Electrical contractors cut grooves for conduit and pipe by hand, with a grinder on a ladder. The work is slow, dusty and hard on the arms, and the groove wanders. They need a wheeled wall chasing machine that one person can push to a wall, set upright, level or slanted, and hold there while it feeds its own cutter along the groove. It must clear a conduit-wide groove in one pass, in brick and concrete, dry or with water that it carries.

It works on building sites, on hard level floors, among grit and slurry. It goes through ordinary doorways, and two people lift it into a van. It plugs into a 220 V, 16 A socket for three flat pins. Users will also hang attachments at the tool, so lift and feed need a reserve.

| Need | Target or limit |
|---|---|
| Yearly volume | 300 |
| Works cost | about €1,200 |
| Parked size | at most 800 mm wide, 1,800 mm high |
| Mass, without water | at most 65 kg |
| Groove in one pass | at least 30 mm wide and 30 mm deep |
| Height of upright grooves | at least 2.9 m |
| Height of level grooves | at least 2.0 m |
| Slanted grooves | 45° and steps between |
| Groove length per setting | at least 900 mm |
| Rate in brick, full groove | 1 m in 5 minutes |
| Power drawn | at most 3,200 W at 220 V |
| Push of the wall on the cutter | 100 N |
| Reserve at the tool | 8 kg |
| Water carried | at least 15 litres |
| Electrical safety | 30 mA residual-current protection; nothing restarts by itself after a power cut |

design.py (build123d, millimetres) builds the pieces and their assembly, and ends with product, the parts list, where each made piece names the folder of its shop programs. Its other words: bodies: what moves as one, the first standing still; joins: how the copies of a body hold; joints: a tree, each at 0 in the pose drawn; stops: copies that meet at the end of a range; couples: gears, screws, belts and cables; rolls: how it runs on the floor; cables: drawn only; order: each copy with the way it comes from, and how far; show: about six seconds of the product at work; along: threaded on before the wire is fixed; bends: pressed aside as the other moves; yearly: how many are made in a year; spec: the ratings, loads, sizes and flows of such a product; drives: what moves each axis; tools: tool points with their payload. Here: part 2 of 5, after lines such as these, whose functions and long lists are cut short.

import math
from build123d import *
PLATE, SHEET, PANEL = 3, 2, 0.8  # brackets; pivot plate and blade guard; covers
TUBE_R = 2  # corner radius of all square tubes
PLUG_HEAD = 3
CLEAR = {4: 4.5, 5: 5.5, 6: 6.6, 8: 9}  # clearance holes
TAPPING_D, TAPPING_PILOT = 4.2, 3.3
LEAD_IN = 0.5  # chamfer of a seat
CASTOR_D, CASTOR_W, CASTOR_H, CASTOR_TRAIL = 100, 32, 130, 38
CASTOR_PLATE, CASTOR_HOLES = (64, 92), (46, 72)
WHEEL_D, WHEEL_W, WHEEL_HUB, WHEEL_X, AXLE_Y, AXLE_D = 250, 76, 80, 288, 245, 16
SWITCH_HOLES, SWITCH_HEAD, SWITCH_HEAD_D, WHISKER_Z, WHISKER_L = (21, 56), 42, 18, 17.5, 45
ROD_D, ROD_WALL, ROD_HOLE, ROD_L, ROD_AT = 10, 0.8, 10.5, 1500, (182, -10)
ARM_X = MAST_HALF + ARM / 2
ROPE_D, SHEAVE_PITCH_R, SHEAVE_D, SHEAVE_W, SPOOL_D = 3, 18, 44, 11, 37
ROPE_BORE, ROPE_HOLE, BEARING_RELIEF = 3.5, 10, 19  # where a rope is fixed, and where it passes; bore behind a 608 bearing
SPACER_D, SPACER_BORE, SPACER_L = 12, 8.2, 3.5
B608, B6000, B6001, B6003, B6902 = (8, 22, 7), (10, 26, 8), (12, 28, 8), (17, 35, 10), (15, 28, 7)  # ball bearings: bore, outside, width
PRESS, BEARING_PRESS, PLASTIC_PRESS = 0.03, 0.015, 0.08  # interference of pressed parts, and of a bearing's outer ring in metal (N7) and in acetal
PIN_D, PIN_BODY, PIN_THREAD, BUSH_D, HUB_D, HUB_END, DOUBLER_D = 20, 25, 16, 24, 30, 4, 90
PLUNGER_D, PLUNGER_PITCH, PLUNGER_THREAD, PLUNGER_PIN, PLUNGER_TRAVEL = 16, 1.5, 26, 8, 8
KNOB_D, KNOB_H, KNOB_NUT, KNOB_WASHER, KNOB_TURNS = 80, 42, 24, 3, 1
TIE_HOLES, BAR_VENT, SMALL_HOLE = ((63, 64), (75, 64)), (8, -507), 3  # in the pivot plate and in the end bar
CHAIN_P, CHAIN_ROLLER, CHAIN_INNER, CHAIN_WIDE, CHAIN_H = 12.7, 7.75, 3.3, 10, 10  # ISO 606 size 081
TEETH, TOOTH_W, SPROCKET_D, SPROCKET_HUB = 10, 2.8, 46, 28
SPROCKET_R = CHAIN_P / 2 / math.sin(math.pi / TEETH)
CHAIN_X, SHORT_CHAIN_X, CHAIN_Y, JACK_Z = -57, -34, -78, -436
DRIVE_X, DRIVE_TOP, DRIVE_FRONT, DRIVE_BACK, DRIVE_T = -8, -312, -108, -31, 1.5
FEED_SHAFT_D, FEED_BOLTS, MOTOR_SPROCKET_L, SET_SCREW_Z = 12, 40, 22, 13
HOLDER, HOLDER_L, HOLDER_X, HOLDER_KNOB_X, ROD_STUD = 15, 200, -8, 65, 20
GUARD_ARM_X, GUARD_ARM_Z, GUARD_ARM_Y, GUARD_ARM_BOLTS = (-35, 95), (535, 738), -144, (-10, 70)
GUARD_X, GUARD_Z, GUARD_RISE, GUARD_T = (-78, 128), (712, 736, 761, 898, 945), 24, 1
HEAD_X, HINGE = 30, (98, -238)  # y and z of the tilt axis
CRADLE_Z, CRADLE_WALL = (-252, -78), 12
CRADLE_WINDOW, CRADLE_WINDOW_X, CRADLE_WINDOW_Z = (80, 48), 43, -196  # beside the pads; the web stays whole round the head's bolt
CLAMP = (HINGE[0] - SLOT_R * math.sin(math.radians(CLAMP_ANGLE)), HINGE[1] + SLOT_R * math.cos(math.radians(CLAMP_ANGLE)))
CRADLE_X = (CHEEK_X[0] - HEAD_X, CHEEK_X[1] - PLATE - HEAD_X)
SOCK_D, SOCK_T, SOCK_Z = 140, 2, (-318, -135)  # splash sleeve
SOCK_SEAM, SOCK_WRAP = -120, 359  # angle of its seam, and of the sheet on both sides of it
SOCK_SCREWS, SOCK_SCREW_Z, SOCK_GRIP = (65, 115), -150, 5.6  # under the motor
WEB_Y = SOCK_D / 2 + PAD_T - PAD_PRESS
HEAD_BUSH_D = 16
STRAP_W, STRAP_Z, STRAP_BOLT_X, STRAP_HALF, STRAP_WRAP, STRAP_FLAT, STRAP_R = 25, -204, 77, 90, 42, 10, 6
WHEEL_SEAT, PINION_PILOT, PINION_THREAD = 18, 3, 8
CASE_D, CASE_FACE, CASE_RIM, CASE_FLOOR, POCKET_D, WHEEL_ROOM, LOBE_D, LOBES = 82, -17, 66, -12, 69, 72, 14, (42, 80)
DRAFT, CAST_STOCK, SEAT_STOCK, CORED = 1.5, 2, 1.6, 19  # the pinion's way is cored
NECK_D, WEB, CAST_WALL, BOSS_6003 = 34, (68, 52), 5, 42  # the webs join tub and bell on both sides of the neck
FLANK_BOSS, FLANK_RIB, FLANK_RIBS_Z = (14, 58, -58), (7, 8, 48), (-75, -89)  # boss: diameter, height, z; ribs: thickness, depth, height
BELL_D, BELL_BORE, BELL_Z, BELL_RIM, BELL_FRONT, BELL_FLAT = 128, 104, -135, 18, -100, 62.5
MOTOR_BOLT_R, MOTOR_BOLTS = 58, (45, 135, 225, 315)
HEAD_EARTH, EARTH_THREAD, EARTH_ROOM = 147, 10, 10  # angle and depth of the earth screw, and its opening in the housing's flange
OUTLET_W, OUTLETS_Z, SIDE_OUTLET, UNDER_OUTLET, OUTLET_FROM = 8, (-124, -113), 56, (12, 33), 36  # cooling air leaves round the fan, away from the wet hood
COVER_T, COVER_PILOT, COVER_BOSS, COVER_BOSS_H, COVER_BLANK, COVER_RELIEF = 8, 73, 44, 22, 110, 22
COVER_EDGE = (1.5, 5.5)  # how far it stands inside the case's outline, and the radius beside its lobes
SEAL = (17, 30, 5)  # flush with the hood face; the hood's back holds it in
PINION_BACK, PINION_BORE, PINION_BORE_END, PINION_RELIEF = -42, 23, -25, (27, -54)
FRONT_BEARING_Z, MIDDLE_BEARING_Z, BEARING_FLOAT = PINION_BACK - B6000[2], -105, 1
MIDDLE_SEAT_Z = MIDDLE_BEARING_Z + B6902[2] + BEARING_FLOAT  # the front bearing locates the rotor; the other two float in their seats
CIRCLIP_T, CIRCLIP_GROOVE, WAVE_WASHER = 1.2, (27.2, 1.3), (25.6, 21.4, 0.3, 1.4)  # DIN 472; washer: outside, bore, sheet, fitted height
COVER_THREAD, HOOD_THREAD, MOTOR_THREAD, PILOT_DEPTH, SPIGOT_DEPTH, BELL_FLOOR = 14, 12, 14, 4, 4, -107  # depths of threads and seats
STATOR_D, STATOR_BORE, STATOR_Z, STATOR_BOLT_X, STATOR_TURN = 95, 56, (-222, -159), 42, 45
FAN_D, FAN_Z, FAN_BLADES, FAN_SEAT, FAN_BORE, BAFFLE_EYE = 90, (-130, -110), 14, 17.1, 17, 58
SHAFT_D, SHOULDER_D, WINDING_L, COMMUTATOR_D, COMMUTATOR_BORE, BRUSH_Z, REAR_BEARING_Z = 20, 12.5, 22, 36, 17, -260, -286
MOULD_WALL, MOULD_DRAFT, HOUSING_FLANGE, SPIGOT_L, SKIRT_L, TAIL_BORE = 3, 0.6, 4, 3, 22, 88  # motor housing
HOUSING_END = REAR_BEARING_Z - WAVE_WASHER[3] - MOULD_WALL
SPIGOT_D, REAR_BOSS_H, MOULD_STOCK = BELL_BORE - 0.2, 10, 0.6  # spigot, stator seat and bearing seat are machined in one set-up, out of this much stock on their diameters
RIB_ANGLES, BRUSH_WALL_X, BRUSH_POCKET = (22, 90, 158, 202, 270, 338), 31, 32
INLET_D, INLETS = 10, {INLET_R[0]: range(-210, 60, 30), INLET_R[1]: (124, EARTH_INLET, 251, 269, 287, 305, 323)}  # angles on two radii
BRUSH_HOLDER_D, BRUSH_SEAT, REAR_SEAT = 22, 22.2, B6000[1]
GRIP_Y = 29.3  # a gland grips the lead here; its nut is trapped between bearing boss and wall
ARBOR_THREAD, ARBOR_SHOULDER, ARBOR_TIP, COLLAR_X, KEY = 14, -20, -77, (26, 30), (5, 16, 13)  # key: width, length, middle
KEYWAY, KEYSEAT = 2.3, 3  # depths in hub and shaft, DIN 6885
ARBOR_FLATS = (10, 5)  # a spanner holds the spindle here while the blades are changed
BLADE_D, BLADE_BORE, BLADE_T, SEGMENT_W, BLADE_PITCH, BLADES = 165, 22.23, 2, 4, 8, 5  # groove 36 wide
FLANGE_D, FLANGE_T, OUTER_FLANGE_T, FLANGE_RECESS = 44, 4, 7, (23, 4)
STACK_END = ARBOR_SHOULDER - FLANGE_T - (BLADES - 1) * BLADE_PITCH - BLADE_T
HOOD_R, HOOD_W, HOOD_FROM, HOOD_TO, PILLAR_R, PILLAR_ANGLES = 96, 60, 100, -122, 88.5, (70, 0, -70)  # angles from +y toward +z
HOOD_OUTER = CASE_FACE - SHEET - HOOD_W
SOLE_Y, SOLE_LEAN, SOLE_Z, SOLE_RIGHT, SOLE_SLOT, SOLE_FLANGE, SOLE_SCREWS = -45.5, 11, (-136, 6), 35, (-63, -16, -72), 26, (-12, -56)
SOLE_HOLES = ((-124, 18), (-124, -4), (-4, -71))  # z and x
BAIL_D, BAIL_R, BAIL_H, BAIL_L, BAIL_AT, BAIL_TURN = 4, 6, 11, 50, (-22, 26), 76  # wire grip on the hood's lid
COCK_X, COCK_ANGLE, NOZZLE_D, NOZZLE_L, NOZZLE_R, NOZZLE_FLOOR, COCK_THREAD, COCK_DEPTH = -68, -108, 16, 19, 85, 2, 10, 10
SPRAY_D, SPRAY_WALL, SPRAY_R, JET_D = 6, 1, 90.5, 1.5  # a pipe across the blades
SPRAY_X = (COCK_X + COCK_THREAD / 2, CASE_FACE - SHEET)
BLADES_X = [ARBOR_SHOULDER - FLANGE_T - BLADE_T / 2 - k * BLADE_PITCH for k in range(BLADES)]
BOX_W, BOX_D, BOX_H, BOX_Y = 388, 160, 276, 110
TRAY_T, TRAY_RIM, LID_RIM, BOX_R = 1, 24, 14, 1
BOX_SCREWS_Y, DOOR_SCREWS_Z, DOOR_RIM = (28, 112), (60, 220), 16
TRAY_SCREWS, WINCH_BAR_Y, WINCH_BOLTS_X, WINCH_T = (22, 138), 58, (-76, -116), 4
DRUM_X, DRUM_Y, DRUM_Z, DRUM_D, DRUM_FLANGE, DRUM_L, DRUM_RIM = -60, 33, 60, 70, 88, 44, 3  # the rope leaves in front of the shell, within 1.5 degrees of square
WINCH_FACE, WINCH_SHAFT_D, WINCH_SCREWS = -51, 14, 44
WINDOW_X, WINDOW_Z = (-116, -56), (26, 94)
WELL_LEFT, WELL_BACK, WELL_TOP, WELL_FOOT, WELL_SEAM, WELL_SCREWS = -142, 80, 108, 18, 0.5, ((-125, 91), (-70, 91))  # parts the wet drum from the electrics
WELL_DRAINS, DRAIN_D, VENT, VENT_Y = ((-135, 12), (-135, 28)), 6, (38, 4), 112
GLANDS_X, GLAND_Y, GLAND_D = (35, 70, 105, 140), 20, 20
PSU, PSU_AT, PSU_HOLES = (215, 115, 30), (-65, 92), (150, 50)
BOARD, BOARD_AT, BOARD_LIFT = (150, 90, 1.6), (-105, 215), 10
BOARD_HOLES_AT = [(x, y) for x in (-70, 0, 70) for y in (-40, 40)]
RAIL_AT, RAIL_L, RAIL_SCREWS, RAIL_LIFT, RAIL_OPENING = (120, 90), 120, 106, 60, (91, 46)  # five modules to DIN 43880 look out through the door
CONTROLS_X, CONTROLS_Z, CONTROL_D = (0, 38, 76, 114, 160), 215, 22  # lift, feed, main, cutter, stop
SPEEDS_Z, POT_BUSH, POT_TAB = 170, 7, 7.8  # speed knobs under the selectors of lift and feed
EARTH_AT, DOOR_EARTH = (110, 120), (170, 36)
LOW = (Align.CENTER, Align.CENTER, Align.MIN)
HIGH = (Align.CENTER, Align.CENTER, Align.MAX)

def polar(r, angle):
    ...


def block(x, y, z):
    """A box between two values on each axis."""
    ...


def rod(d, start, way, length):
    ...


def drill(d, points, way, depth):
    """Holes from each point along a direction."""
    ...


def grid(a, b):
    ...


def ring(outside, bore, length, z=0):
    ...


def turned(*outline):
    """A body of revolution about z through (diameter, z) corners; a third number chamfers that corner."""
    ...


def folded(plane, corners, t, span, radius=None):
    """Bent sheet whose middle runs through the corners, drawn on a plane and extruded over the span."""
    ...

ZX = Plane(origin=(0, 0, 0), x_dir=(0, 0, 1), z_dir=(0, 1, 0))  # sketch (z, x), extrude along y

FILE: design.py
def make_splash_guard():
    low = GUARD_ARM_Y - SHEET - GUARD_T / 2
    with BuildPart() as guard:
        add(folded(Plane.YZ, list(zip((low, low, low - GUARD_RISE, low - GUARD_RISE, low), GUARD_Z)), GUARD_T, GUARD_X))
        drill(CLEAR[4], [(x, GUARD_ARM_Y - SHEET, GUARD_Z[0] + 10) for x in GUARD_ARM_BOLTS], (0, -1, 0), GUARD_T)
    return guard.part


def make_cradle():
    """In the head's axes; the motor lies on its web."""
    web, left, right = WEB_Y + PLATE / 2, CRADLE_X[0] + PLATE / 2, CRADLE_X[1] - PLATE / 2
    with BuildPart() as cradle:
        add(folded(Plane.XY, [(left, HINGE[0] + CRADLE_WALL), (left, web), (right, web), (right, HINGE[0] + CRADLE_WALL)], PLATE, CRADLE_Z))
        fillet(cradle.edges().filter_by(Axis.X).group_by(Axis.Y)[-1], CRADLE_WALL)
        drill(SPACER_BORE, [(CRADLE_X[0], *p) for p in (HINGE, CLAMP)], (1, 0, 0), CRADLE_X[1] - CRADLE_X[0])
        drill(CLEAR[6], [(x, WEB_Y, STRAP_Z) for x in (-STRAP_BOLT_X, STRAP_BOLT_X)], (0, 1, 0), PLATE)
        drill(CLEAR[8], [(0, WEB_Y, BELL_Z + BELL_RIM / 2)], (0, 1, 0), PLATE)
        with BuildSketch(ZX.offset(WEB_Y)):
            with Locations([(CRADLE_WINDOW_Z, side * CRADLE_WINDOW_X) for side in (-1, 1)]):
                RectangleRounded(*CRADLE_WINDOW, 12)
        extrude(amount=PLATE, mode=Mode.SUBTRACT)
    return cradle.part


def make_head_bush():
    return ring(HEAD_BUSH_D, CLEAR[8], WEB_Y - BELL_FLAT)  # between cradle and gear case, and on the bolt that stops the head's swing


STRAP_KNEE = Vector(polar(SOCK_D / 2 + PLATE / 2, STRAP_WRAP - 90))  # where the arch ends
STRAP_TOE = STRAP_KNEE + Vector(polar(STRAP_FLAT, STRAP_WRAP)) + Vector(polar(STRAP_R + PLATE / 2, STRAP_WRAP - 90)) + Vector(0, STRAP_R + PLATE / 2)
STRAP_EAR_Y = STRAP_TOE.Y - PLATE / 2  # front of its ears


def make_strap():
    """An arch over the motor, whose axis is z, between two ears."""
    with BuildPart() as strap:
        with BuildSketch(Plane.XY.offset(-STRAP_W / 2)):
            with BuildLine():
                arch = ThreePointArc((-STRAP_KNEE.X, STRAP_KNEE.Y), (0, -SOCK_D / 2 - PLATE / 2), STRAP_KNEE)
                shin = PolarLine(arch @ 1, STRAP_FLAT, STRAP_WRAP)
                bend = TangentArc(shin @ 1, STRAP_TOE, tangent=shin % 1)
                ear = Line(STRAP_TOE, (STRAP_HALF, STRAP_TOE.Y))
                mirror([shin, bend, ear], about=Plane.YZ)
            trace(line_width=PLATE)
        extrude(amount=STRAP_W, dir=(0, 0, 1))
        drill(CLEAR[6], [(side * STRAP_BOLT_X, STRAP_EAR_Y, 0) for side in (-1, 1)], (0, 1, 0), PLATE)
    return strap.part


# ---- Cutting head
def drafted(outline, *levels):
    """An outline drawn out along x, which narrows from the parting plane x = 0 by the mould's draft."""
    return loft([Plane.YZ.offset(x) * outline(abs(x) * math.tan(math.radians(DRAFT))) for x in levels], ruled=True, mode=Mode.PRIVATE)


def web_outline(wide, z, corner, less):
    with BuildSketch() as outline:
        with Locations((0, sum(z) / 2)):
            RectangleRounded(wide - 2 * less, z[1] - z[0] - 2 * less, corner - less)
    return outline.sketch


def flank_boss_outline(less):
    with BuildSketch() as outline:
        with Locations((-WEB[0] / 2 - 1, FLANK_BOSS[2])):
            Circle(FLANK_BOSS[0] / 2 - less)
    return outline.sketch


def flank_rib_outline(z, less):
    """A buttress on the web's outer face."""
    with BuildSketch() as outline:
        with Locations((CAST_WALL - WEB[0] / 2, z)):
            RectangleRounded(CAST_WALL + FLANK_RIB[1] - 5 * less, FLANK_RIB[0] - 2 * less, 2, align=(Align.MAX, Align.CENTER))
    return outline.sketch


def gear_case_outline(less=0, root=4):
    """Tub and screw lobes, seen along the spindle."""
    with BuildSketch() as outline:
        Circle(CASE_D / 2 - less)
        with Locations(grid(*LOBES)):
            Circle(LOBE_D / 2 + 1 - less)
        fillet(outline.vertices(), root)
    return outline.sketch


def gear_case_rooms(stock=0):
    """What the core leaves hollow: the fan's chamber, the gears' room, and the ways for both shafts."""
    rim, mouth, shoulder = CASE_RIM + CAST_STOCK, BELL_Z - CAST_STOCK, SEAT_STOCK - B6003[2]
    seal, seat = SEAL[1] - 2 * SEAT_STOCK, B6003[1] - 2 * SEAT_STOCK
    with BuildPart() as rooms:
        add(turned((0, mouth), (BELL_BORE - 3, mouth), (BELL_BORE - 6, BELL_FLOOR, 3), (CORED + 4, BELL_FLOOR), (CORED, BELL_FLOOR + 2), (CORED, -BOSS_6003 / 2 - 6), (0, -BOSS_6003 / 2 - 6)))
        add(Plane.YZ * turned((0, CASE_FACE - CAST_STOCK), (seal, CASE_FACE - CAST_STOCK), (seal, shoulder), (seat, shoulder), (seat, stock),
                              (BOSS_6003 - 1, stock), (BOSS_6003, CASE_FLOOR, 2), (POCKET_D - 1, CASE_FLOOR, 2), (POCKET_D, rim), (0, rim)))
    return rooms.part


def gear_case_casting(stock=0):
    """Sand casting without its core, parted on x = 0; stock stands on the faces that are machined."""
    with BuildPart() as case:
        add(drafted(lambda less: gear_case_outline(less, 4 + less), CASE_FACE - stock, 0, CASE_RIM + stock))
        add(drafted(lambda less: web_outline(WEB[0], (BELL_FRONT - 8, -CASE_D / 4), 8, less), -3, 0, WEB[1]))
        add(drafted(flank_boss_outline, -3, 0, FLANK_BOSS[1]))
        for z in FLANK_RIBS_Z:
            add(drafted(lambda less: flank_rib_outline(z, less), -3, 0, FLANK_RIB[2]))
        add(turned((0, BELL_Z - stock), (BELL_D - 1, BELL_Z - stock), (BELL_D, BELL_Z + BELL_RIM), (BELL_BORE + 8, BELL_Z + BELL_RIM + 8), (BELL_BORE + 4, BELL_FRONT - 2, 3), (0, BELL_FRONT)))
        add(drafted(lambda less: web_outline(WEB[0] - 16, (BELL_FRONT + 3, -CASE_D / 2 - 12), 6, -less), CAST_WALL, CASE_RIM), mode=Mode.SUBTRACT)
        add(rod(NECK_D - 0.4, (0, 0, BELL_FRONT - 4), (0, 0, 1), -BELL_FRONT - CASE_D / 4))
    return case.part


def side_outlets():
    """Seen along x."""
    with BuildSketch() as slots:
        with Locations([(0, z) for z in OUTLETS_Z]):
            SlotOverall(SIDE_OUTLET, OUTLET_W)
    return Plane.YZ.offset(OUTLET_FROM) * slots.sketch


def under_outlets():
    """Seen along y, on both sides of the cradle's screw."""
    with BuildSketch() as slots:
        with Locations([(z, side * sum(UNDER_OUTLET) / 2) for z in OUTLETS_Z for side in (-1, 1)]):
            SlotOverall(UNDER_OUTLET[1] - UNDER_OUTLET[0], OUTLET_W, rotation=90)
    return ZX.offset(OUTLET_FROM) * slots.sketch


def make_gear_case():
    spindle_seat, front_seat = B6003[1] - BEARING_PRESS, B6000[1] - BEARING_PRESS
    with BuildPart() as case:
        add(gear_case_casting())
        add(gear_case_rooms(), mode=Mode.SUBTRACT)
        # Along the spindle: the seal's seat, the bearing's seat, room for the wheel, the cover's pilot
        add(Plane.YZ * turned((0, CASE_FACE), (SEAL[1] + 2 * LEAD_IN, CASE_FACE), (SEAL[1], CASE_FACE + LEAD_IN), (SEAL[1], -B6003[2]), (spindle_seat, -B6003[2]), (spindle_seat, 0, LEAD_IN),
                              (WHEEL_ROOM, 0), (WHEEL_ROOM, CASE_RIM), (0, CASE_RIM)), mode=Mode.SUBTRACT)
        drill(COVER_PILOT, [(CASE_RIM, 0, 0)], (-1, 0, 0), PILOT_DEPTH)
        drill(5, [(CASE_RIM, y, z) for y, z in grid(*LOBES)], (-1, 0, 0), COVER_THREAD)  # tapped M5: cover
        drill(5, [(CASE_FACE, y, z) for y, z in grid(*LOBES)], (1, 0, 0), HOOD_THREAD)  # tapped M5: hood
        # Along the motor: the housing's spigot, the middle bearing's seat, the front bearing's seat with its circlip's groove, room for the pinion
        drill(BELL_BORE, [(0, 0, BELL_Z)], (0, 0, 1), SPIGOT_DEPTH)
        add(turned((0, BELL_FLOOR), (B6902[1] + 2 * LEAD_IN, BELL_FLOOR), (B6902[1], BELL_FLOOR + LEAD_IN), (B6902[1], MIDDLE_SEAT_Z), (PINION_RELIEF[0], MIDDLE_SEAT_Z), PINION_RELIEF,
                   (front_seat, PINION_RELIEF[1] + LEAD_IN), (front_seat, PINION_BACK), (PINION_BORE, PINION_BACK), (PINION_BORE, PINION_BORE_END), (0, PINION_BORE_END)), mode=Mode.SUBTRACT)
        drill(CIRCLIP_GROOVE[0], [(0, 0, FRONT_BEARING_Z)], (0, 0, -1), CIRCLIP_GROOVE[1])
        drill(5, [(*polar(MOTOR_BOLT_R, a), BELL_Z) for a in MOTOR_BOLTS], (0, 0, 1), MOTOR_THREAD)  # tapped M5: motor housing
        drill(4, [(*polar(MOTOR_BOLT_R, HEAD_EARTH), BELL_Z)], (0, 0, 1), EARTH_THREAD)  # tapped M4: earth
        extrude(side_outlets(), amount=BELL_D, dir=(1, 0, 0), mode=Mode.SUBTRACT)
        extrude(under_outlets(), amount=BELL_D, dir=(0, 1, 0), mode=Mode.SUBTRACT)
        add(block((-BELL_D, BELL_D), (BELL_FLAT, BELL_D), (BELL_Z, BELL_FRONT)), mode=Mode.SUBTRACT)  # seat for the cradle's screw
        drill(8, [(0, BELL_FLAT, BELL_Z + BELL_RIM / 2)], (0, -1, 0), 15)  # tapped M8
    return case.part


def gear_cover_blank():
    """Its joint face on z = 0; the spindle's outer bearing sits in the boss."""
    # A paper gasket, picked to give the spindle its end play, keeps the grease in; it is left undrawn
    seat = COVER_T + B6001[2]
    return turned((COVER_PILOT - 9, -3), (COVER_PILOT - 0.06, -3, 0.5), (COVER_PILOT - 0.06, 0), (COVER_BLANK, 0), (COVER_BLANK, COVER_T), (COVER_BOSS + 12, COVER_T), (COVER_BOSS, COVER_T + 3), (COVER_BOSS, COVER_BOSS_H, 3), (0, COVER_BOSS_H),
                  (0, seat + 2), (COVER_RELIEF, seat + 2), (COVER_RELIEF, seat), (B6001[1] - BEARING_PRESS, seat), (B6001[1] - BEARING_PRESS, 3, 0.5), (COVER_PILOT - 9, 3))


def make_gear_cover():
    with BuildPart() as cover:
        add(gear_cover_blank())
        extrude(gear_case_outline(*COVER_EDGE), amount=COVER_BOSS_H, both=True, mode=Mode.INTERSECT)
        drill(CLEAR[5], [(x, y, 0) for x, y in grid(*LOBES)], (0, 0, 1), COVER_T)
    return cover.part


def spindle_blank():
    """The wheel's seat is a step larger than the seal's track and the bearing's seat, over which the wheel goes on."""
    seat, end = CASE_RIM + COVER_T, CASE_RIM + COVER_T + B6001[2]
    return turned((0, ARBOR_TIP), (ARBOR_THREAD, ARBOR_TIP, 1.3), (ARBOR_THREAD, ARBOR_SHOULDER - 4), (11, ARBOR_SHOULDER - 4), (11, ARBOR_SHOULDER), (B6003[0], ARBOR_SHOULDER, 0.5), (B6003[0], 1),
                  (WHEEL_SEAT, 2), (WHEEL_SEAT, COLLAR_X[0]), (22, COLLAR_X[0]), (22, COLLAR_X[1]), (16, COLLAR_X[1]), (16, seat), (B6001[0], seat), (B6001[0], end, 0.5), (0, end))


def make_spindle():
    """Along z, which is the head's x; M14 arbor, keyseat to DIN 6885."""
    with BuildPart() as spindle:
        add(spindle_blank())
        with BuildSketch(Plane.YZ.offset(WHEEL_SEAT / 2 - KEYSEAT)):
            with Locations((0, KEY[2])):
                SlotOverall(KEY[1], KEY[0], rotation=90)
        extrude(amount=KEY[0], mode=Mode.SUBTRACT)
        with BuildSketch(Plane.XY.offset(ARBOR_TIP)):
            Circle(ARBOR_THREAD)
            Rectangle(ARBOR_FLATS[0], 2 * ARBOR_THREAD, mode=Mode.SUBTRACT)
        extrude(amount=ARBOR_FLATS[1], mode=Mode.SUBTRACT)
    return spindle.part


def make_blade_hub():
    """Screws onto the arbor against its shoulder and centres the blades' 22.23 bores."""
    length = ARBOR_SHOULDER - STACK_END - 0.5
    return turned((ARBOR_THREAD, 0), (FLANGE_D, 0, 0.5), (FLANGE_D, FLANGE_T), (BLADE_BORE - 0.05, FLANGE_T), (BLADE_BORE - 0.05, length, 0.5), (ARBOR_THREAD, length))


def make_blade_spacer():
    return ring(FLANGE_D, BLADE_BORE + 0.27, BLADE_PITCH - BLADE_T)


def make_blade_flange():
    """Its recess passes over the hub's spigot, so that it also clamps three or four blades, with the spare spacers outside them."""
    bore = ARBOR_THREAD + 0.5
    return turned((bore, FLANGE_RECESS[1]), FLANGE_RECESS, (FLANGE_RECESS[0], 0, LEAD_IN), (FLANGE_D, 0), (FLANGE_D, OUTER_FLANGE_T, 2), (bore, OUTER_FLANGE_T))


def drawn(length):
    """What a diameter gains over this length in an injection mould."""
    return 2 * length * math.tan(math.radians(MOULD_DRAFT))


def tapered(x, wide, z, corner, way=1):
    """A rounded bar between two values of x that runs from z[0] to z[1], and narrows (way 1) or widens on its way."""
    less = way * drawn(abs(z[1] - z[0]))
    with BuildPart() as bar:
        for level, loss in zip(z, (0, less)):
            with BuildSketch(Plane.XY.offset(level)):
                with Locations((sum(x) / 2, 0)):
                    RectangleRounded(x[1] - x[0] - loss, wide - loss, corner - loss / 2)
        loft(ruled=True)
    return bar.part


def housing_room(more=0):
    """Stator seat and commutator room."""
    top, seat, floor = BELL_Z + SPIGOT_L, STATOR_D - MOULD_STOCK + 2 * more, TAIL_BORE + 2 * more
    ledge, end = STATOR_Z[0] - more, HOUSING_END + MOULD_WALL - more
    return turned((0, end), (floor - drawn(ledge - end), end), (floor, ledge), (seat, ledge), (seat + drawn(top - ledge), top), (0, top))


def nut_channels(more=0):
    """Open to the outside; they trap the nuts of the stator's screws."""
    wide = HEXAGON[4][0] + 0.2 + 2 * more
    channel = tapered((STATOR_BOLT_X - 4.3 - more, STATOR_D), wide, (STATOR_Z[0] - MOULD_WALL + more, HOUSING_END), 2.5 + more, -1)
    return [Rot(0, 0, STATOR_TURN + turn) * channel for turn in (0, 180)]


def housing_moulding():
    """In the head's axes: stator seat, brush seats, rear bearing boss, air inlets, and ribs that carry the splash sleeve."""
    w, rim, step, floor = MOULD_WALL, SOCK_D - 2 * SOCK_T - 0.6, STATOR_Z[0] - MOULD_WALL, HOUSING_END + MOULD_WALL
    barrel, tail, skirt, back = STATOR_D - MOULD_STOCK + 2 * w, TAIL_BORE + 2 * w, drawn(SKIRT_L), BELL_Z - HOUSING_FLANGE
    spigot, seat, boss = SPIGOT_D + MOULD_STOCK, REAR_SEAT - MOULD_STOCK, floor + REAR_BOSS_H
    with BuildPart() as housing:
        add(turned((0, BELL_Z + SPIGOT_L), (spigot, BELL_Z + SPIGOT_L, 0.8), (spigot, BELL_Z), (rim, BELL_Z), (rim - skirt, BELL_Z - SKIRT_L), (rim - 2 * w, BELL_Z - SKIRT_L), (rim - 2 * w - skirt, back),
                   (barrel + drawn(back - step), back), (barrel, step, 1), (tail, step), (tail - drawn(step - HOUSING_END), HOUSING_END, 1.5), (0, HOUSING_END)))
        add([Rot(0, 0, angle) * tapered((STATOR_D / 2 - 4, rim / 2 - 0.3), 3.4, (BELL_Z - 1, step + 2), 1.2) for angle in RIB_ANGLES])
        nut_rib = tapered((rim / 2 - w - 5, rim / 2 - w + 1), 2, (BELL_Z - 1, BELL_Z - SKIRT_L + 0.5), 0.8)  # a pair holds each nut of the sleeve's screws
        add([Rot(0, 0, angle) * Pos(0, side * (HEXAGON[4][0] / 2 + 0.9)) * nut_rib for angle in SOCK_SCREWS for side in (-1, 1)])
        with BuildPart(mode=Mode.SUBTRACT):
            add(housing_room())
            add(nut_channels(w), mode=Mode.SUBTRACT)
            add(turned((seat, floor), (REAR_SEAT + 2 * w, floor), (REAR_SEAT + 2 * w - drawn(REAR_BOSS_H), boss), (seat, boss, 0.8)), mode=Mode.SUBTRACT)
            for turn in (0, 180):
                pocket = tapered((BRUSH_WALL_X, STATOR_D), BRUSH_POCKET, (floor, BRUSH_Z + 14), 5) - tapered((BRUSH_WALL_X + w, STATOR_D - w), BRUSH_POCKET - 2 * w, (floor, BRUSH_Z + 14), 2, -1)
                add(Rot(0, 0, turn) * pocket, mode=Mode.SUBTRACT)
        add(nut_channels(), mode=Mode.SUBTRACT)
        drill(BRUSH_SEAT, [(-STATOR_D, 0, BRUSH_Z)], (1, 0, 0), 2 * STATOR_D)
        drill(CLEAR[4], [(*polar(side * STATOR_BOLT_X, STATOR_TURN), STATOR_Z[0]) for side in (-1, 1)], (0, 0, -1), w)
        drill(CLEAR[5], [(*polar(MOTOR_BOLT_R, a), BELL_Z) for a in MOTOR_BOLTS], (0, 0, -1), HOUSING_FLANGE)
        drill(EARTH_ROOM, [(*polar(MOTOR_BOLT_R, HEAD_EARTH), BELL_Z)], (0, 0, -1), HOUSING_FLANGE)
        drill(INLET_D, [(*polar(r, a), HOUSING_END) for r, angles in INLETS.items() for a in angles], (0, 0, 1), w)
        drill(GLAND_D + 0.2, [(0, GRIP_Y, HOUSING_END)], (0, 0, 1), w)
    return housing.part


def make_motor_housing():
    with BuildPart() as housing:
        add(housing_moulding())
        add(ring(BELL_D, SPIGOT_D, SPIGOT_L, BELL_Z), mode=Mode.SUBTRACT)
        drill(STATOR_D, [(0, 0, STATOR_Z[0])], (0, 0, 1), STATOR_Z[1] - STATOR_Z[0])  # centres the stator (H8); the draft above it leads it in
        drill(REAR_SEAT, [(0, 0, HOUSING_END + MOULD_WALL)], (0, 0, 1), REAR_BOSS_H)
        for angle in SOCK_SCREWS:
            drill(CLEAR[4], [(*polar(SOCK_D / 2, angle), SOCK_SCREW_Z)], (*polar(-1, angle), 0), 8)
    return housing.part


def fan_moulding():
    """Its back plate on top; the blades look toward the motor."""
    high, hub = FAN_Z[1] - FAN_Z[0], FAN_BORE + 2 * MOULD_WALL
    with BuildPart() as fan:
        add(turned((FAN_BORE - 1, high), (FAN_BORE - 1 + drawn(high), 0, 0.8), (hub, 0), (hub + drawn(high), high - 2.5), (FAN_D, high - 2.5), (FAN_D, high)))
        blade = tapered((FAN_D / 2 - 25, FAN_D / 2 - 1), 2, (high - 1, 0), 0.8)
        add([Rot(0, 0, 360 * k / FAN_BLADES) * blade for k in range(FAN_BLADES)])
    return fan.part


def make_fan():
    with BuildPart() as fan:
        add(fan_moulding())
        drill(FAN_BORE, [(0, 0, 0)], (0, 0, 1), FAN_Z[1] - FAN_Z[0])  # pressed onto the shaft's knurl
    return fan.part


def make_fan_baffle():
    """Lies under the housing's spigot and shrouds the fan, which then draws all its air through the stator."""
    return ring(BELL_BORE - 0.4, BAFFLE_EYE, SPIGOT_DEPTH - SPIGOT_L)


def make_splash_sleeve():
    """A rolled sheet, welded along its seam."""
    with BuildPart() as sleeve:
        with BuildSketch():
            with BuildLine():
                CenterArc((0, 0), (SOCK_D - SOCK_T) / 2, SOCK_SEAM, SOCK_WRAP)
            trace(line_width=SOCK_T)
        extrude(amount=SOCK_Z[1] - SOCK_Z[0], dir=(0, 0, 1))
        for angle in SOCK_SCREWS:
            drill(CLEAR[4], [(0, 0, SOCK_SCREW_Z - SOCK_Z[0])], (*polar(1, angle), 0), SOCK_D)
    return sleeve.part


def hood_side():
    """Seen along the spindle: round at the back, cut off along the wall and along the sole."""
    with BuildSketch() as side:
        with BuildLine():
            arc = CenterArc((0, 0), HOOD_R, HOOD_TO, HOOD_FROM - HOOD_TO)
            Polyline(arc @ 1, (SOLE_Y + 6, 6), arc @ 0)
        make_face()
        with Locations([polar(PILLAR_R, a) for a in PILLAR_ANGLES]):
            Circle(CLEAR[4] / 2, mode=Mode.SUBTRACT)
    return side.sketch


def make_hood_back():
    with BuildPart() as back:
        with BuildSketch():
            add(hood_side())
            Circle(SEAL[1] / 2 - 3, mode=Mode.SUBTRACT)
            with Locations(grid(*LOBES)):
                Circle(CLEAR[5] / 2, mode=Mode.SUBTRACT)
        extrude(amount=SHEET)
    return back.part


SOLE = Pos(0, SOLE_Y, 0) * Rot(-SOLE_LEAN, 0, 0)  # the sole's face, in the head's axes
SOLE_SCREW_Y = SOLE_FLANGE - 8


def make_hood_lid():
    with BuildPart() as lid:
        with BuildSketch():
            add(hood_side())
            with Locations([tuple((SOLE * Pos(0, SOLE_SCREW_Y, z)).position)[1:] for z in SOLE_SCREWS]):
                Circle(CLEAR[4] / 2, mode=Mode.SUBTRACT)
        extrude(amount=SHEET)
    return lid.part


def make_lid_bail():
    """Stands on z = 0, along x."""
    with BuildPart() as bail:
        with BuildLine(Plane.XZ) as path:
            FilletPolyline((0, 0), (0, BAIL_H), (BAIL_L, BAIL_H), (BAIL_L, 0), radius=BAIL_R)
        with BuildSketch():
            Circle(BAIL_D / 2)
        sweep(path=path.line)
    return bail.part


def make_hood_band():
    with BuildPart() as band:
        with BuildSketch():
            with BuildLine():
                CenterArc((0, 0), HOOD_R - SHEET / 2, HOOD_TO, HOOD_FROM - HOOD_TO)
            trace(line_width=SHEET)
        extrude(amount=HOOD_W, dir=(0, 0, 1))
        drill(NOZZLE_D, [(0, 0, COCK_X - HOOD_OUTER)], (*polar(1, COCK_ANGLE), 0), 2 * HOOD_R)
    return band.part


def nozzle_blank():
    outside, core, thread_end = NOZZLE_D - 0.2, COCK_THREAD - 1, NOZZLE_L - COCK_DEPTH
    return turned((0, 0), (outside, 0, 1), (outside, NOZZLE_L, 0.5), (COCK_THREAD, NOZZLE_L), (COCK_THREAD, thread_end), (core, thread_end), (core, NOZZLE_FLOOR), (0, NOZZLE_FLOOR))


def make_nozzle():
    """Welded into the band; the cock screws into it, and the spray pipe leaves it toward +x."""
    with BuildPart() as nozzle:
        add(nozzle_blank())
        drill(SPRAY_D + 0.1, [(0, 0, SPRAY_R - NOZZLE_R)], (1, 0, 0), NOZZLE_D)
    return nozzle.part


def make_spray_pipe():
    """Along z, which is the head's x; a jet toward -x for the rim of each blade. The hood's back shuts its far end."""
    with BuildPart() as pipe:
        add(ring(SPRAY_D, SPRAY_D - 2 * SPRAY_WALL, SPRAY_X[1] - SPRAY_X[0], SPRAY_X[0]))
        drill(JET_D, [(0, 0, x) for x in BLADES_X], (-1, 0, 0), SPRAY_D)
    return pipe.part


def make_sole():
    """Its face on y = 0; the flange on the left is screwed to the hood's lid."""
    flange = HOOD_OUTER - 1.5 * SHEET
    left, right, end = SOLE_SLOT
    with BuildPart() as sole:
        with BuildSketch(ZX):
            with BuildLine():
                Polyline((SOLE_Z[1], flange + 5), (SOLE_Z[1], SOLE_RIGHT), (SOLE_Z[0], SOLE_RIGHT), (SOLE_Z[0], flange + 34), (SOLE_Z[0] + 42, flange + 5), close=True)
            make_face()
            with Locations((SOLE_Z[1], (left + right) / 2)):
                RectangleRounded(2 * (SOLE_Z[1] - end), right - left, 6, mode=Mode.SUBTRACT)
            with Locations((SOLE_Z[1] - 52, (right + SOLE_RIGHT) / 2 + 6)):
                SlotOverall(80, 4, mode=Mode.SUBTRACT)  # slurry drains through the slots and holes
            with Locations((SOLE_Z[1] - 52, left - 7)):
                SlotOverall(60, 3, mode=Mode.SUBTRACT)
            with Locations((end - 6, (left + right) / 2)):
                with GridLocations(1, 16, 1, 3):
                    Circle(2, mode=Mode.SUBTRACT)
            with Locations(*SOLE_HOLES):
                Circle(2, mode=Mode.SUBTRACT)
        extrude(amount=SHEET, dir=(0, 1, 0))
        add(folded(Plane.XY, [(flange + 8, SHEET / 2), (flange, SHEET / 2), (flange, SOLE_FLANGE)], SHEET, (SOLE_Z[0] + 42, SOLE_Z[1])))
        drill(CLEAR[4], [(flange - SHEET, SOLE_SCREW_Y, z) for z in SOLE_SCREWS], (1, 0, 0), 2 * SHEET)
    return sole.part


# ---- Control box and winch
SHELL_X = BOX_W / 2 - PANEL  # inside of the shell's side walls


def pan(x, y, t, rim, lip=None):
    """A shallow pan: floor on z = 0, outside between the values of x and y. Its rims meet at the corners, which are welded shut before coating; lip is a lower one in front."""
    half, inset, seam, lip = t / 2, t + BOX_R + 1, t + 0.2, lip or rim
    with BuildPart() as part:
        add(folded(ZX, [(rim, x[0] + half), (half, x[0] + half), (half, x[1] - half), (rim, x[1] - half)], t, (y[0] + inset, y[1] - inset), BOX_R))
        add(folded(Plane.YZ, [(y[0] + half, lip), (y[0] + half, half), (y[1] - half, half), (y[1] - half, rim)], t, (x[0] + inset, x[1] - inset), BOX_R))
        add([block((side, side + t), (y[0] + seam, y[1] - seam), (inset, rim)) for side in (x[0], x[1] - t)])
        add([block((x[0] + seam, x[1] - seam), (side, side + t), (inset, high)) for side, high in ((y[0], lip), (y[1] - t, rim))])
    return part.part

def make_box_tray():
    with BuildPart() as tray:
        add(pan((-BOX_W / 2 - TRAY_T, BOX_W / 2 + TRAY_T), (-TRAY_T, BOX_D + TRAY_T), TRAY_T, TRAY_RIM))
        drill(CLEAR[4], [(-BOX_W, y, TRAY_RIM - 9) for y in BOX_SCREWS_Y], (1, 0, 0), 2 * BOX_W)
        drill(CLEAR[4], [(side * ARM_X, y, 0) for side in (-1, 1) for y in TRAY_SCREWS], (0, 0, 1), TRAY_T)
        drill(CLEAR[8], [(x, WINCH_BAR_Y, 0) for x in WINCH_BOLTS_X], (0, 0, 1), TRAY_T)
        drill(CLEAR[6], [(*EARTH_AT, 0)], (0, 0, 1), TRAY_T)
        drill(GLAND_D + 0.2, [(x, GLAND_Y, 0) for x in GLANDS_X], (0, 0, 1), TRAY_T)
        drill(TAPPING_PILOT, [(*p, 0) for p in WELL_SCREWS], (0, 0, 1), TRAY_T)
        drill(DRAIN_D, [(*p, 0) for p in WELL_DRAINS], (0, 0, 1), TRAY_T)
        with BuildSketch():
            with Locations((PSU_AT[0], VENT_Y)):
                with GridLocations(VENT[0] + 10, 1, 4, 1):
                    SlotOverall(*VENT)  # the box breathes and drains downward, out of the spray
        extrude(amount=TRAY_T, mode=Mode.SUBTRACT)
    return tray.part


def make_box_shell():
    """Front and sides; the drum looks out through the window."""
    side, front = BOX_W / 2 - PANEL / 2, PANEL / 2
    with BuildPart() as shell:
        add(folded(Plane.XY, [(-side, BOX_D), (-side, front), (side, front), (side, BOX_D)], PANEL, (TRAY_T + BOX_R, BOX_H - PANEL - BOX_R), BOX_R))
        with BuildSketch(ZX):
            with Locations((sum(WINDOW_Z) / 2, sum(WINDOW_X) / 2)):
                RectangleRounded(WINDOW_Z[1] - WINDOW_Z[0], WINDOW_X[1] - WINDOW_X[0], 3)
        extrude(amount=PANEL, mode=Mode.SUBTRACT)
        drill(CLEAR[4], [(-BOX_W, y, z) for y in BOX_SCREWS_Y for z in (TRAY_RIM - 9, BOX_H - LID_RIM + 5)], (1, 0, 0), 2 * BOX_W)
        drill(CLEAR[4], [(-BOX_W, BOX_D - DOOR_RIM + 6, z) for z in DOOR_SCREWS_Z], (1, 0, 0), 2 * BOX_W)
    return shell.part


def make_box_door():
    """The rear panel, which carries the controls and the electrics."""
    side, back = SHELL_X - PANEL / 2, BOX_D - PANEL / 2
    holes = {CLEAR[4]: [(PSU_AT[0] + x, PSU_AT[1] + z) for x, z in grid(*PSU_HOLES)] + [(RAIL_AT[0] + k * RAIL_SCREWS / 2, RAIL_AT[1]) for k in (-1, 1)],
             3.4: [(BOARD_AT[0] + x, BOARD_AT[1] + z) for x, z in BOARD_HOLES_AT], CONTROL_D + 0.3: [(x, CONTROLS_Z) for x in CONTROLS_X], CLEAR[6]: [DOOR_EARTH],
             POT_BUSH + 0.3: [(x, SPEEDS_Z) for x in CONTROLS_X[:2]], SMALL_HOLE: [(x - POT_TAB, SPEEDS_Z) for x in CONTROLS_X[:2]]}
    with BuildPart() as door:
        add(folded(Plane.XY, [(-side, BOX_D - DOOR_RIM), (-side, back), (side, back), (side, BOX_D - DOOR_RIM)], PANEL, (TRAY_T + BOX_R, BOX_H - PANEL - BOX_R), BOX_R))
        drill(CLEAR[4], [(-BOX_W, BOX_D - DOOR_RIM + 6, z) for z in DOOR_SCREWS_Z], (1, 0, 0), 2 * BOX_W)
        for d, places in holes.items():
            drill(d, [(x, BOX_D, z) for x, z in places], (0, -1, 0), PANEL)
        with BuildSketch(ZX.offset(BOX_D)):
            with Locations(RAIL_AT[::-1]):
                RectangleRounded(*RAIL_OPENING[::-1], 1)
        extrude(amount=-PANEL, mode=Mode.SUBTRACT)
    return door.part


def make_box_lid():
    """Drawn open side up."""
    with BuildPart() as lid:
        add(pan((-BOX_W / 2 - PANEL, BOX_W / 2 + PANEL), (-PANEL, BOX_D + PANEL), PANEL, LID_RIM))
        drill(CLEAR[4], [(-BOX_W, y, LID_RIM - 5) for y in BOX_SCREWS_Y], (1, 0, 0), 2 * BOX_W)
    return lid.part


def make_winch_bracket():
    wall, foot = WINCH_FACE - WINCH_T / 2, TRAY_T + WINCH_T / 2
    with BuildPart() as bracket:
        add(folded(ZX, [(WELL_TOP - WELL_SEAM, wall), (foot, wall), (foot, min(WINCH_BOLTS_X) - 12)], WINCH_T, (2 * PANEL, WELL_BACK - WELL_SEAM)))
        drill(22, [(WINCH_FACE, DRUM_Y, DRUM_Z)], (-1, 0, 0), WINCH_T)
        drill(CLEAR[6], [(WINCH_FACE, DRUM_Y + y, DRUM_Z + z) for y, z in grid(WINCH_SCREWS, WINCH_SCREWS)], (-1, 0, 0), WINCH_T)
        drill(CLEAR[8], [(x, WINCH_BAR_Y, TRAY_T) for x in WINCH_BOLTS_X], (0, 0, 1), WINCH_T)
    return bracket.part


def make_drum_well():
    """Roof, back and left wall round the drum; the winch's bracket is the right wall."""
    # It is set in sealant, which is left undrawn
    half, inset = TRAY_T / 2, TRAY_T + 1
    left, back, top, foot = WELL_LEFT - half, WELL_BACK + half, WELL_TOP + half, TRAY_T + half
    with BuildPart() as well:
        add(folded(Plane.YZ, [(PANEL, top), (back, top), (back, foot), (WELL_BACK + WELL_FOOT, foot)], TRAY_T, (WELL_LEFT + inset, WINCH_FACE)))
        add(folded(Plane.XY, [(left, PANEL), (left, back), (WINCH_FACE, back)], TRAY_T, (2 * TRAY_T + inset, WELL_TOP - inset)))
        add(block((WELL_LEFT - TRAY_T, WELL_LEFT), (PANEL, WELL_BACK - inset), (TRAY_T, WELL_TOP - 0.2)))
        add(block((WELL_LEFT + 0.2, WINCH_FACE), (PANEL, WELL_BACK - inset), (WELL_TOP, WELL_TOP + TRAY_T)))
        drill(CLEAR[4], [(*p, TRAY_T) for p in WELL_SCREWS], (0, 0, 1), TRAY_T)
    return well.part


def drum_blank():
    far = DRUM_L - DRUM_RIM
    return turned((WINCH_SHAFT_D, 0, 0.5), (DRUM_FLANGE, 0), (DRUM_FLANGE, DRUM_RIM), (DRUM_D, DRUM_RIM), (DRUM_D, far), (DRUM_FLANGE, far), (DRUM_FLANGE, DRUM_L), (WINCH_SHAFT_D, DRUM_L, 0.5))


def make_drum():
    """Keyway to DIN 6885; the rope's end is threaded through the flange and stopped with a ferrule."""
    with BuildPart() as drum:
        add(drum_blank())
        add(block((0, WINCH_SHAFT_D / 2 + KEYWAY), (-KEY[0] / 2, KEY[0] / 2), (0, DRUM_L)), mode=Mode.SUBTRACT)
        drill(ROPE_BORE, [(0, DRUM_D / 2 + 2.5, DRUM_L)], (0, 0, -1), DRUM_RIM)
    return drum.part


def make_relay_board():
    with BuildPart() as board:
        with BuildSketch():
            Rectangle(*BOARD[:2])
            with Locations(BOARD_HOLES_AT):
                Circle(3.2 / 2, mode=Mode.SUBTRACT)
        extrude(amount=BOARD[2])
    return board.part


# ---- Standard parts
HEXAGON = {4: (7, 2.8, 3.2), 5: (8, 3.5, 4.7), 6: (10, 4, 5.2), 8: (13, 5.3, 6.8), 14: (21, 8.8, 7)}  # across flats, head, nut
PAN = {3: (5.6, 2.4), 4: (8, 3.1), 5: (9.5, 3.7), TAPPING_D: (8, 3.1)}
BUTTON = {5: (9.5, 2.75, 3), 6: (10.5, 3.3, 4), 8: (14, 4.4, 5)}


def hexagon(flats, z, height):
    with BuildPart() as part:
        with BuildSketch(Plane.XY.offset(z)):
            RegularPolygon(flats / 2, 6, major_radius=False)
        extrude(amount=height)
    return part.part


def hex_bolt(d, length):
    with BuildPart() as bolt:
        add(turned((0, -length), (d, -length, 0.6), (d, 0), (0, 0)))
        add(hexagon(HEXAGON[d][0], 0, HEXAGON[d][1]))
    return bolt.part


def cap_screw(length, d=5):
    with BuildPart() as screw:
        add(turned((0, -length), (d, -length, 0.6), (d, 0), (8.5, 0), (8.5, d, 0.4), (0, d)))
        add(hexagon(4, d / 2, d), mode=Mode.SUBTRACT)
    return screw.part


def button_screw(d, length):
    head, high, key = BUTTON[d]
    with BuildPart() as screw:
        add(turned((0, -length), (d, -length, 0.6), (d, 0), (head, 0), (head, 0.2 * high), (0.8 * head, 0.65 * high), (0.5 * head, high), (0, high)))
        add(hexagon(key, 0.4 * high, high), mode=Mode.SUBTRACT)
    return screw.part


def pan_screw(d, length):
    head, high = PAN[d]
    tip = [(1, -length), (d, 3.4 - length)] if d == TAPPING_D else [(d, -length, 0.4)]
    with BuildPart() as screw:
        add(turned((0, -length), *tip, (d, 0), (head, 0), (head, high, high / 2), (0, high)))
        with Locations((0, 0, high)):
            Box(d, 0.8, high / 2, align=HIGH, mode=Mode.SUBTRACT)
            Box(0.8, d, high / 2, align=HIGH, mode=Mode.SUBTRACT)
    return screw.part


def nut(d, collar=0):
    flats, _, high = HEXAGON[d]
    with BuildPart() as part:
        add(hexagon(flats, 0, high))
        if collar:
            add(rod(0.9 * flats, (0, 0, high), (0, 0, 1), collar))
        Hole(d / 2)
    return part.part


def bearing_rings(size):
    """The row of balls is drawn as a ridge on the inner ring, in the outer ring's race."""
    bore, outside, wide = size
    step = bore + 0.32 * (outside - bore)
    race = [(step, 0), (step, wide / 2 - 1.5), (step + 2, wide / 2 - 1.5), (step + 2, wide / 2 + 1.5), (step, wide / 2 + 1.5), (step, wide)]
    return turned((bore, 0, 0.3), *race, (bore, wide, 0.3)), turned((outside, 0, 0.3), (outside, wide, 0.3), *[(d + 0.2, z) for d, z in race[::-1]])


def make_axle_clip():
    with BuildPart() as clip:
        with BuildSketch():
            Circle(23 / 2)
            Circle(12 / 2, mode=Mode.SUBTRACT)
            Rectangle(23, 10.2, align=(Align.MIN, Align.CENTER), mode=Mode.SUBTRACT)
        extrude(amount=1.3)
    return clip.part


def make_bearing_clip():
    """DIN 472, sprung into its groove."""
    outer = CIRCLIP_GROOVE[0] / 2
    eyes = [polar(outer - 2.6, 270 + side * 24) for side in (-1, 1)]
    with BuildPart() as clip:
        with BuildSketch():
            Circle(outer)
            with Locations((0, -0.5)):
                Circle(outer - 2.3, mode=Mode.SUBTRACT)
            with Locations(eyes):
                Circle(2.1)
                Circle(1, mode=Mode.SUBTRACT)
            Rectangle(5.3, 2 * outer, align=(Align.CENTER, Align.MAX), mode=Mode.SUBTRACT)
        extrude(amount=CIRCLIP_T)
    return clip.part


def make_wave_washer():
    """Three waves, at its fitted height; free height 3.2."""
    outside, bore, t, high = WAVE_WASHER
    wave = (high - t) / 2
    rims = [Edge.make_spline([(*polar(d / 2, a), wave + polar(wave, 3 * a)[0]) for a in range(0, 360, 10)], periodic=True) for d in (bore, outside)]
    with BuildPart() as washer:
        extrude(Face.make_surface_from_curves(*rims), amount=t, dir=(0, 0, 1))
    return washer.part


def make_earth_washer():
    with BuildPart() as washer:
        add(ring(7.6, 4.1, 0.9))
        add(block((0, 4), (-0.15, 0.15), (0, 1)), mode=Mode.SUBTRACT)
    return washer.part


def make_rod_clip():
    """DIN 11024; its straight leg lies along x in the rod's cross hole, and the other one grips the rod."""
    wire, eye, bend, waist, length = 2, 4.8, 4, 6.4, 41
    grip = (ROD_D + wire) / 2
    knee = Vector(math.sqrt((grip + bend) ** 2 - waist ** 2), waist)
    before = Vector(-knee.X, waist)
    loop = Vector(-knee.X - math.sqrt((bend + eye) ** 2 - (waist - eye) ** 2), eye)
    tip = loop.X - eye - wire / 2 + length
    with BuildPart() as clip:
        with BuildLine() as path:
            last = Line((tip, 0), (loop.X, 0))
            for point in (loop + (before - loop) * (eye / (eye + bend)), before * (grip / (grip + bend)), knee * (grip / (grip + bend)), knee + Vector(polar(bend, -40))):
                last = TangentArc(last @ 1, point, tangent=last % 1)
        with BuildSketch(Plane.YZ.offset(tip)):
            Circle(wire / 2)
        sweep(path=path.line)
    return clip.part


def key(length):
    """DIN 6885 A 5 x 5 along z, its underside on x = 0."""
    with BuildPart() as part:
        with BuildSketch(Plane.YZ):
            SlotOverall(length, KEY[0], rotation=90)
        extrude(amount=KEY[0])
    return part.part


def standoff(flats, d, length):
    with BuildPart() as part:
        add(hexagon(flats, 0, length))
        Hole(d / 2)
    return part.part


def tube_plug(w, h, wall):
    with BuildPart() as plug:
        with BuildSketch():
            RectangleRounded(w, h, TUBE_R)
        extrude(amount=PLUG_HEAD)
        chamfer(plug.edges().group_by(Axis.Z)[-1], 0.8)
        with BuildSketch():
            RectangleRounded(w - 2 * wall, h - 2 * wall, TUBE_R - wall)
            RectangleRounded(w - 2 * wall - 4, h - 2 * wall - 4, 0.5, mode=Mode.SUBTRACT)
        extrude(amount=-13)
    return plug.part


def star_knob(d, height, hub, hub_height):
    with BuildPart() as knob:
        with BuildSketch(Plane.XY.offset(hub_height)) as star:
            Circle(d / 2)
            with PolarLocations(0.56 * d, 7):
                Circle(0.15 * d, mode=Mode.SUBTRACT)
            fillet(star.vertices(), 0.06 * d)
        extrude(amount=height - hub_height)
        chamfer(knob.edges().group_by(Axis.Z)[-1], 0.03 * d)
        Cylinder(hub / 2, hub_height, align=LOW)
    return knob.part


def make_swivel_knob():
    with BuildPart() as knob:
        add(star_knob(KNOB_D, KNOB_H, 26, 18))
        Hole(PIN_THREAD / 2)
        drill(22, [(0, 0, KNOB_NUT)], (0, 0, 1), KNOB_H)
    return knob.part


def make_rod_knob():
    with BuildPart() as knob:
        add(star_knob(32, 21, 12, 10))
        Cylinder(6 / 2, ROD_STUD, align=HIGH)
    return knob.part


def make_plunger_body():
    """Its hexagon seats on z = 0."""
    bore = PLUNGER_PIN + 0.06
    with BuildPart() as body:
        add(turned((bore, -PLUNGER_THREAD), (PLUNGER_D, -PLUNGER_THREAD, 0.9), (PLUNGER_D, 0), (bore, 0)))
        add(standoff(19, bore, 8))
    return body.part


def make_plunger_pin():
    tip = -PLUNGER_THREAD - PLUNGER_TRAVEL
    return turned((0, tip), (PLUNGER_PIN, tip, 0.6), (PLUNGER_PIN, 8), (19, 8), (20, 16), (31, 26), (29, 31), (16, 36), (0, 37))


# ---- Wheels
CASTOR_AXLE_Z, CASTOR_HUB, FORK_T, RACE_D = CASTOR_D / 2 - CASTOR_H, 43, 2.5, 58


def castor_top():
    with BuildPart() as plate:
        with BuildSketch():
            RectangleRounded(*CASTOR_PLATE, 7)
            with Locations(grid(*CASTOR_HOLES)):
                Circle(CLEAR[8] / 2, mode=Mode.SUBTRACT)
        extrude(amount=-PLATE)
    return plate.part


def castor_legs(top, trail, wide):
    """A pressed fork with its axle bolt; the wheel trails toward -y."""
    side = (CASTOR_HUB + FORK_T) / 2
    with BuildPart() as fork:
        add(folded(ZX, [(-CASTOR_H, -side), (top - FORK_T / 2, -side), (top - FORK_T / 2, side), (-CASTOR_H, side)], FORK_T, (-CASTOR_D, CASTOR_D)))
        with BuildSketch(Plane.YZ):
            Polygon((-wide / 2, top), (-trail - 13, CASTOR_AXLE_Z), (-trail + 11, CASTOR_AXLE_Z - 7), (wide / 2, top - 12), (wide / 2, top), align=None)
            with Locations((-trail, CASTOR_AXLE_Z)):
                Circle(13.5)
        extrude(amount=CASTOR_D, both=True, mode=Mode.INTERSECT)
        add(rod(10, (-side, -trail, CASTOR_AXLE_Z), (1, 0, 0), 2 * side))
        for way in (-1, 1):
            add(Plane((0, -trail, CASTOR_AXLE_Z), z_dir=(way, 0, 0)) * hexagon(14, side + FORK_T / 2, 5))
    return fork.part


def make_castor_plate():
    with BuildPart() as plate:
        add(castor_top())
        add(turned((0, -16.7), (18, -16.7), (18, -15.7), (12, -15.7), (12, -7.5), (RACE_D - 4, -7.5), (RACE_D - 14, -PLATE), (0, -PLATE)))  # upper race and king pin
    return plate.part


def make_castor_fork():
    with BuildPart() as fork:
        add(castor_legs(-13, CASTOR_TRAIL, RACE_D - 8))
        add(turned((0, -13), (RACE_D, -13), (RACE_D - 4, -7.6), (0, -7.6)))  # lower race
        drill(12.2, [(0, 0, 0)], (0, 0, -1), 20)
    return fork.part


def make_rear_castor_bracket():
    """With its foot brake, drawn released: the pedal reaches out behind the leg, and the shoe stands 2 clear of the tread."""
    side = (CASTOR_HUB + FORK_T) / 2
    with BuildPart() as bracket:
        add(castor_top())
        add(castor_legs(-PLATE, 0, 44))
        add(rod(6, (-side, -6, -19.5), (1, 0, 0), 2 * side))  # the brake's pin
        add([block((-10, 10), (-12, 90), (-21, -18)), block((-10, 10), (8, 24), (-28.5, -20)), block((-25, 25), (88, 120), (-21, -18))])  # arm, shoe and pedal
    return bracket.part


def make_castor_wheel():
    rim, hub, web = CASTOR_W / 2 - 1, CASTOR_HUB / 2 - 0.2, CASTOR_W / 2 - 4
    half = [(10.2, hub), (24, hub), (28, web), (CASTOR_D - 30, web), (CASTOR_D - 28, rim), (CASTOR_D - 22, rim), (CASTOR_D - 22, 4), (CASTOR_D - 16, 4)]
    return turned(*[(d, -z) for d, z in half], *half[::-1])


def make_castor_tread():
    with BuildPart() as tread:
        add(ring(CASTOR_D, CASTOR_D - 22, CASTOR_W, -CASTOR_W / 2))
        fillet([e for e in tread.edges().filter_by(GeomType.CIRCLE) if e.radius > CASTOR_D / 2 - 1], 9)
        Cylinder(CASTOR_D / 2 - 8, 8, mode=Mode.SUBTRACT)  # cast round the wheel's rib
    return tread.part


WHEEL_RIM_D = 112


def make_wheel_rim():
    half = [(AXLE_D + 0.3, WHEEL_HUB / 2 - 0.1), (34, WHEEL_HUB / 2 - 0.1), (38, 2), (WHEEL_RIM_D - 14, 2), (WHEEL_RIM_D - 6, 30), (WHEEL_RIM_D + 14, 30), (WHEEL_RIM_D + 14, 27), (WHEEL_RIM_D, 27)]
    return turned(*[(d, -z) for d, z in half], *half[::-1])


def make_wheel_tyre():
    middle, tall = (WHEEL_D + WHEEL_RIM_D) / 4, (WHEEL_D - WHEEL_RIM_D) / 2
    with BuildPart() as tyre:
        with BuildSketch(Plane.XZ):
            with Locations((middle, 0)):
                RectangleRounded(tall, WHEEL_W, 32)
                RectangleRounded(tall - 12, WHEEL_W - 10, 27, mode=Mode.SUBTRACT)
            with Locations([(WHEEL_D / 2 - 0.42 * k * k, 5 * k) for k in (-5, -3, -1, 1, 3, 5)]):
                Rectangle(5, 2.2, mode=Mode.SUBTRACT)  # grooves of the tread
        revolve(axis=Axis.Z)
    return tyre.part


# ---- Bought units
def worm_gearbox(across, front, back, deep, holes, screw, shaft):
    """Output along +z from the mounting face; the worm lies along x at the back."""
    with BuildPart() as case:
        with BuildSketch():
            with Locations((0, (back - front) / 2)):
                RectangleRounded(across, front + back, 4)
        extrude(amount=-deep)
        drill(shaft + 0.1, [(0, 0, 0)], (0, 0, -1), deep - 6)
        drill(holes - 6, [(0, 0, 6 - deep / 2)], (0, 0, -1), 12)
        drill(screw, [(x, y, 0) for x, y in grid(holes, holes)], (0, 0, -1), 12)
    return case.part


def worm_output(deep, holes, shaft, reach):
    wheel = [(shaft, -deep / 2 - 5.9), (holes - 7, -deep / 2 - 5.9), (holes - 7, 5.9 - deep / 2), (shaft, 5.9 - deep / 2)]
    return turned((0, 7 - deep), (shaft, 7 - deep), *wheel, (shaft, reach, 0.5), (0, reach))


def motor_can(d, length):
    return turned((0, 0), (d, 0), (d, 8), (d - 2, 8), (d - 2, length - 12), (d, length - 12), (d, length - 3, 1), (16, length - 3), (16, length), (0, length))


WINCH_DEEP, FEED_DEEP, WINCH_KEY_L = 62, 50, 32
WINCH_NECK = WINCH_FACE - DRUM_X
WINCH_REACH, FEED_REACH = WINCH_NECK + DRUM_L + 0.1, DRIVE_X + DRIVE_T - SHORT_CHAIN_X + 3


def make_winch_gearbox():
    return worm_gearbox(64, 29, 62, WINCH_DEEP, WINCH_SCREWS, 6, WINCH_SHAFT_D)


def make_winch_shaft():
    with BuildPart() as shaft:
        add(worm_output(WINCH_DEEP, WINCH_SCREWS, WINCH_SHAFT_D, WINCH_REACH))
        add(rod(20, (0, 0, 0.5), (0, 0, 1), WINCH_NECK - 0.5))
        add(Pos(WINCH_SHAFT_D / 2 - KEYSEAT, 0, WINCH_NECK + DRUM_L / 2) * key(WINCH_KEY_L), mode=Mode.SUBTRACT)
        drill(6, [(0, 0, WINCH_REACH)], (0, 0, -1), 14)
    return shaft.part


def make_feed_gearbox():
    return worm_gearbox(60, 26, 42, FEED_DEEP, FEED_BOLTS, 5, FEED_SHAFT_D)


def make_feed_shaft():
    with BuildPart() as shaft:
        add(worm_output(FEED_DEEP, FEED_BOLTS, FEED_SHAFT_D, FEED_REACH))
        add(block((-FEED_SHAFT_D, FEED_SHAFT_D), (-FEED_SHAFT_D, 1 - FEED_SHAFT_D / 2), (8, FEED_REACH)), mode=Mode.SUBTRACT)
    return shaft.part


def make_rope_turns():
    with BuildPart() as turns:
        with BuildSketch(Plane.XZ):
            with Locations([((DRUM_D + ROPE_D) / 2, -ROPE_D / 2 - k * (ROPE_D - 0.1)) for k in range(4)]):
                Circle(ROPE_D / 2)
        revolve(axis=Axis.Z)
        add(rod(ROPE_D, (0, DRUM_D / 2 + 2.5, -ROPE_D / 2), (0, 0, 1), DRUM_RIM + ROPE_D))
        add(rod(7, (0, DRUM_D / 2 + 2.5, DRUM_RIM), (0, 0, 1), 8))  # swaged stop outside the flange
    return turns.part


def make_rope_ferrule():
    with BuildPart() as ferrule:
        with BuildSketch():
            SlotCenterToCenter(ROPE_D + 0.2, ROPE_D + 3, rotation=90)
            SlotCenterToCenter(ROPE_D + 0.2, ROPE_D + 0.2, rotation=90, mode=Mode.SUBTRACT)
        extrude(amount=6, both=True)
    return ferrule.part


def roller_chain(pitches):
    """A closed loop round two sprockets, at the origin and so many pitches along x."""
    span, half = pitches * CHAIN_P, TEETH // 2
    front = [Vector(k * CHAIN_P, SPROCKET_R) for k in range(pitches)] + [Vector(span, 0) + Vector(polar(SPROCKET_R, 90 - 360 * k / TEETH)) for k in range(half)]
    pins = front + [Vector(span, 0) - p for p in front]
    links = []
    for gap, pin, long in ((CHAIN_INNER, CHAIN_ROLLER, CHAIN_INNER), (CHAIN_INNER + 2.6, 3.6, CHAIN_WIDE)):
        with BuildPart() as link:
            with BuildSketch(Plane.XY.offset(gap / 2), Plane.XY.offset(-gap / 2 - 1.2)):
                SlotCenterToCenter(CHAIN_P, CHAIN_H)
            extrude(amount=1.2)
            with Locations((-CHAIN_P / 2, 0), (CHAIN_P / 2, 0)):
                Cylinder(pin / 2, long)
                if not links:
                    Hole(3.7 / 2)
        links.append(link.part.solid())
    places = [Location((p + q) / 2, (0, 0, math.degrees(math.atan2(q.Y - p.Y, q.X - p.X)))) for p, q in zip(pins, pins[1:] + pins[:1])]
    return Part(Compound([links[k % 2].moved(place) for k, place in enumerate(places)]).wrapped)


def make_limit_switch():
    """Its back on z = 0, head toward +y, cable toward -y."""
    with BuildPart() as switch:
        with BuildSketch():
            RectangleRounded(28, 66, 3)
        extrude(amount=25)
        add(rod(14, (0, -33, 12), (0, -1, 0), 12))
        drill(4, [(x, y, 0) for x, y in grid(*SWITCH_HOLES)], (0, 0, 1), 8)
    return switch.part


def make_switch_head():
    return turned((0, 0.5), (SWITCH_HEAD_D, 0.5), (SWITCH_HEAD_D, 24, 2), (0, 24))


def make_whisker():
    """Along +y from the head's axis."""
    with BuildPart() as whisker:
        with Locations((0, (SWITCH_HEAD_D + WHISKER_L) / 2, WHISKER_Z)):
            Box(0.8, WHISKER_L, 4.4)
    return whisker.part
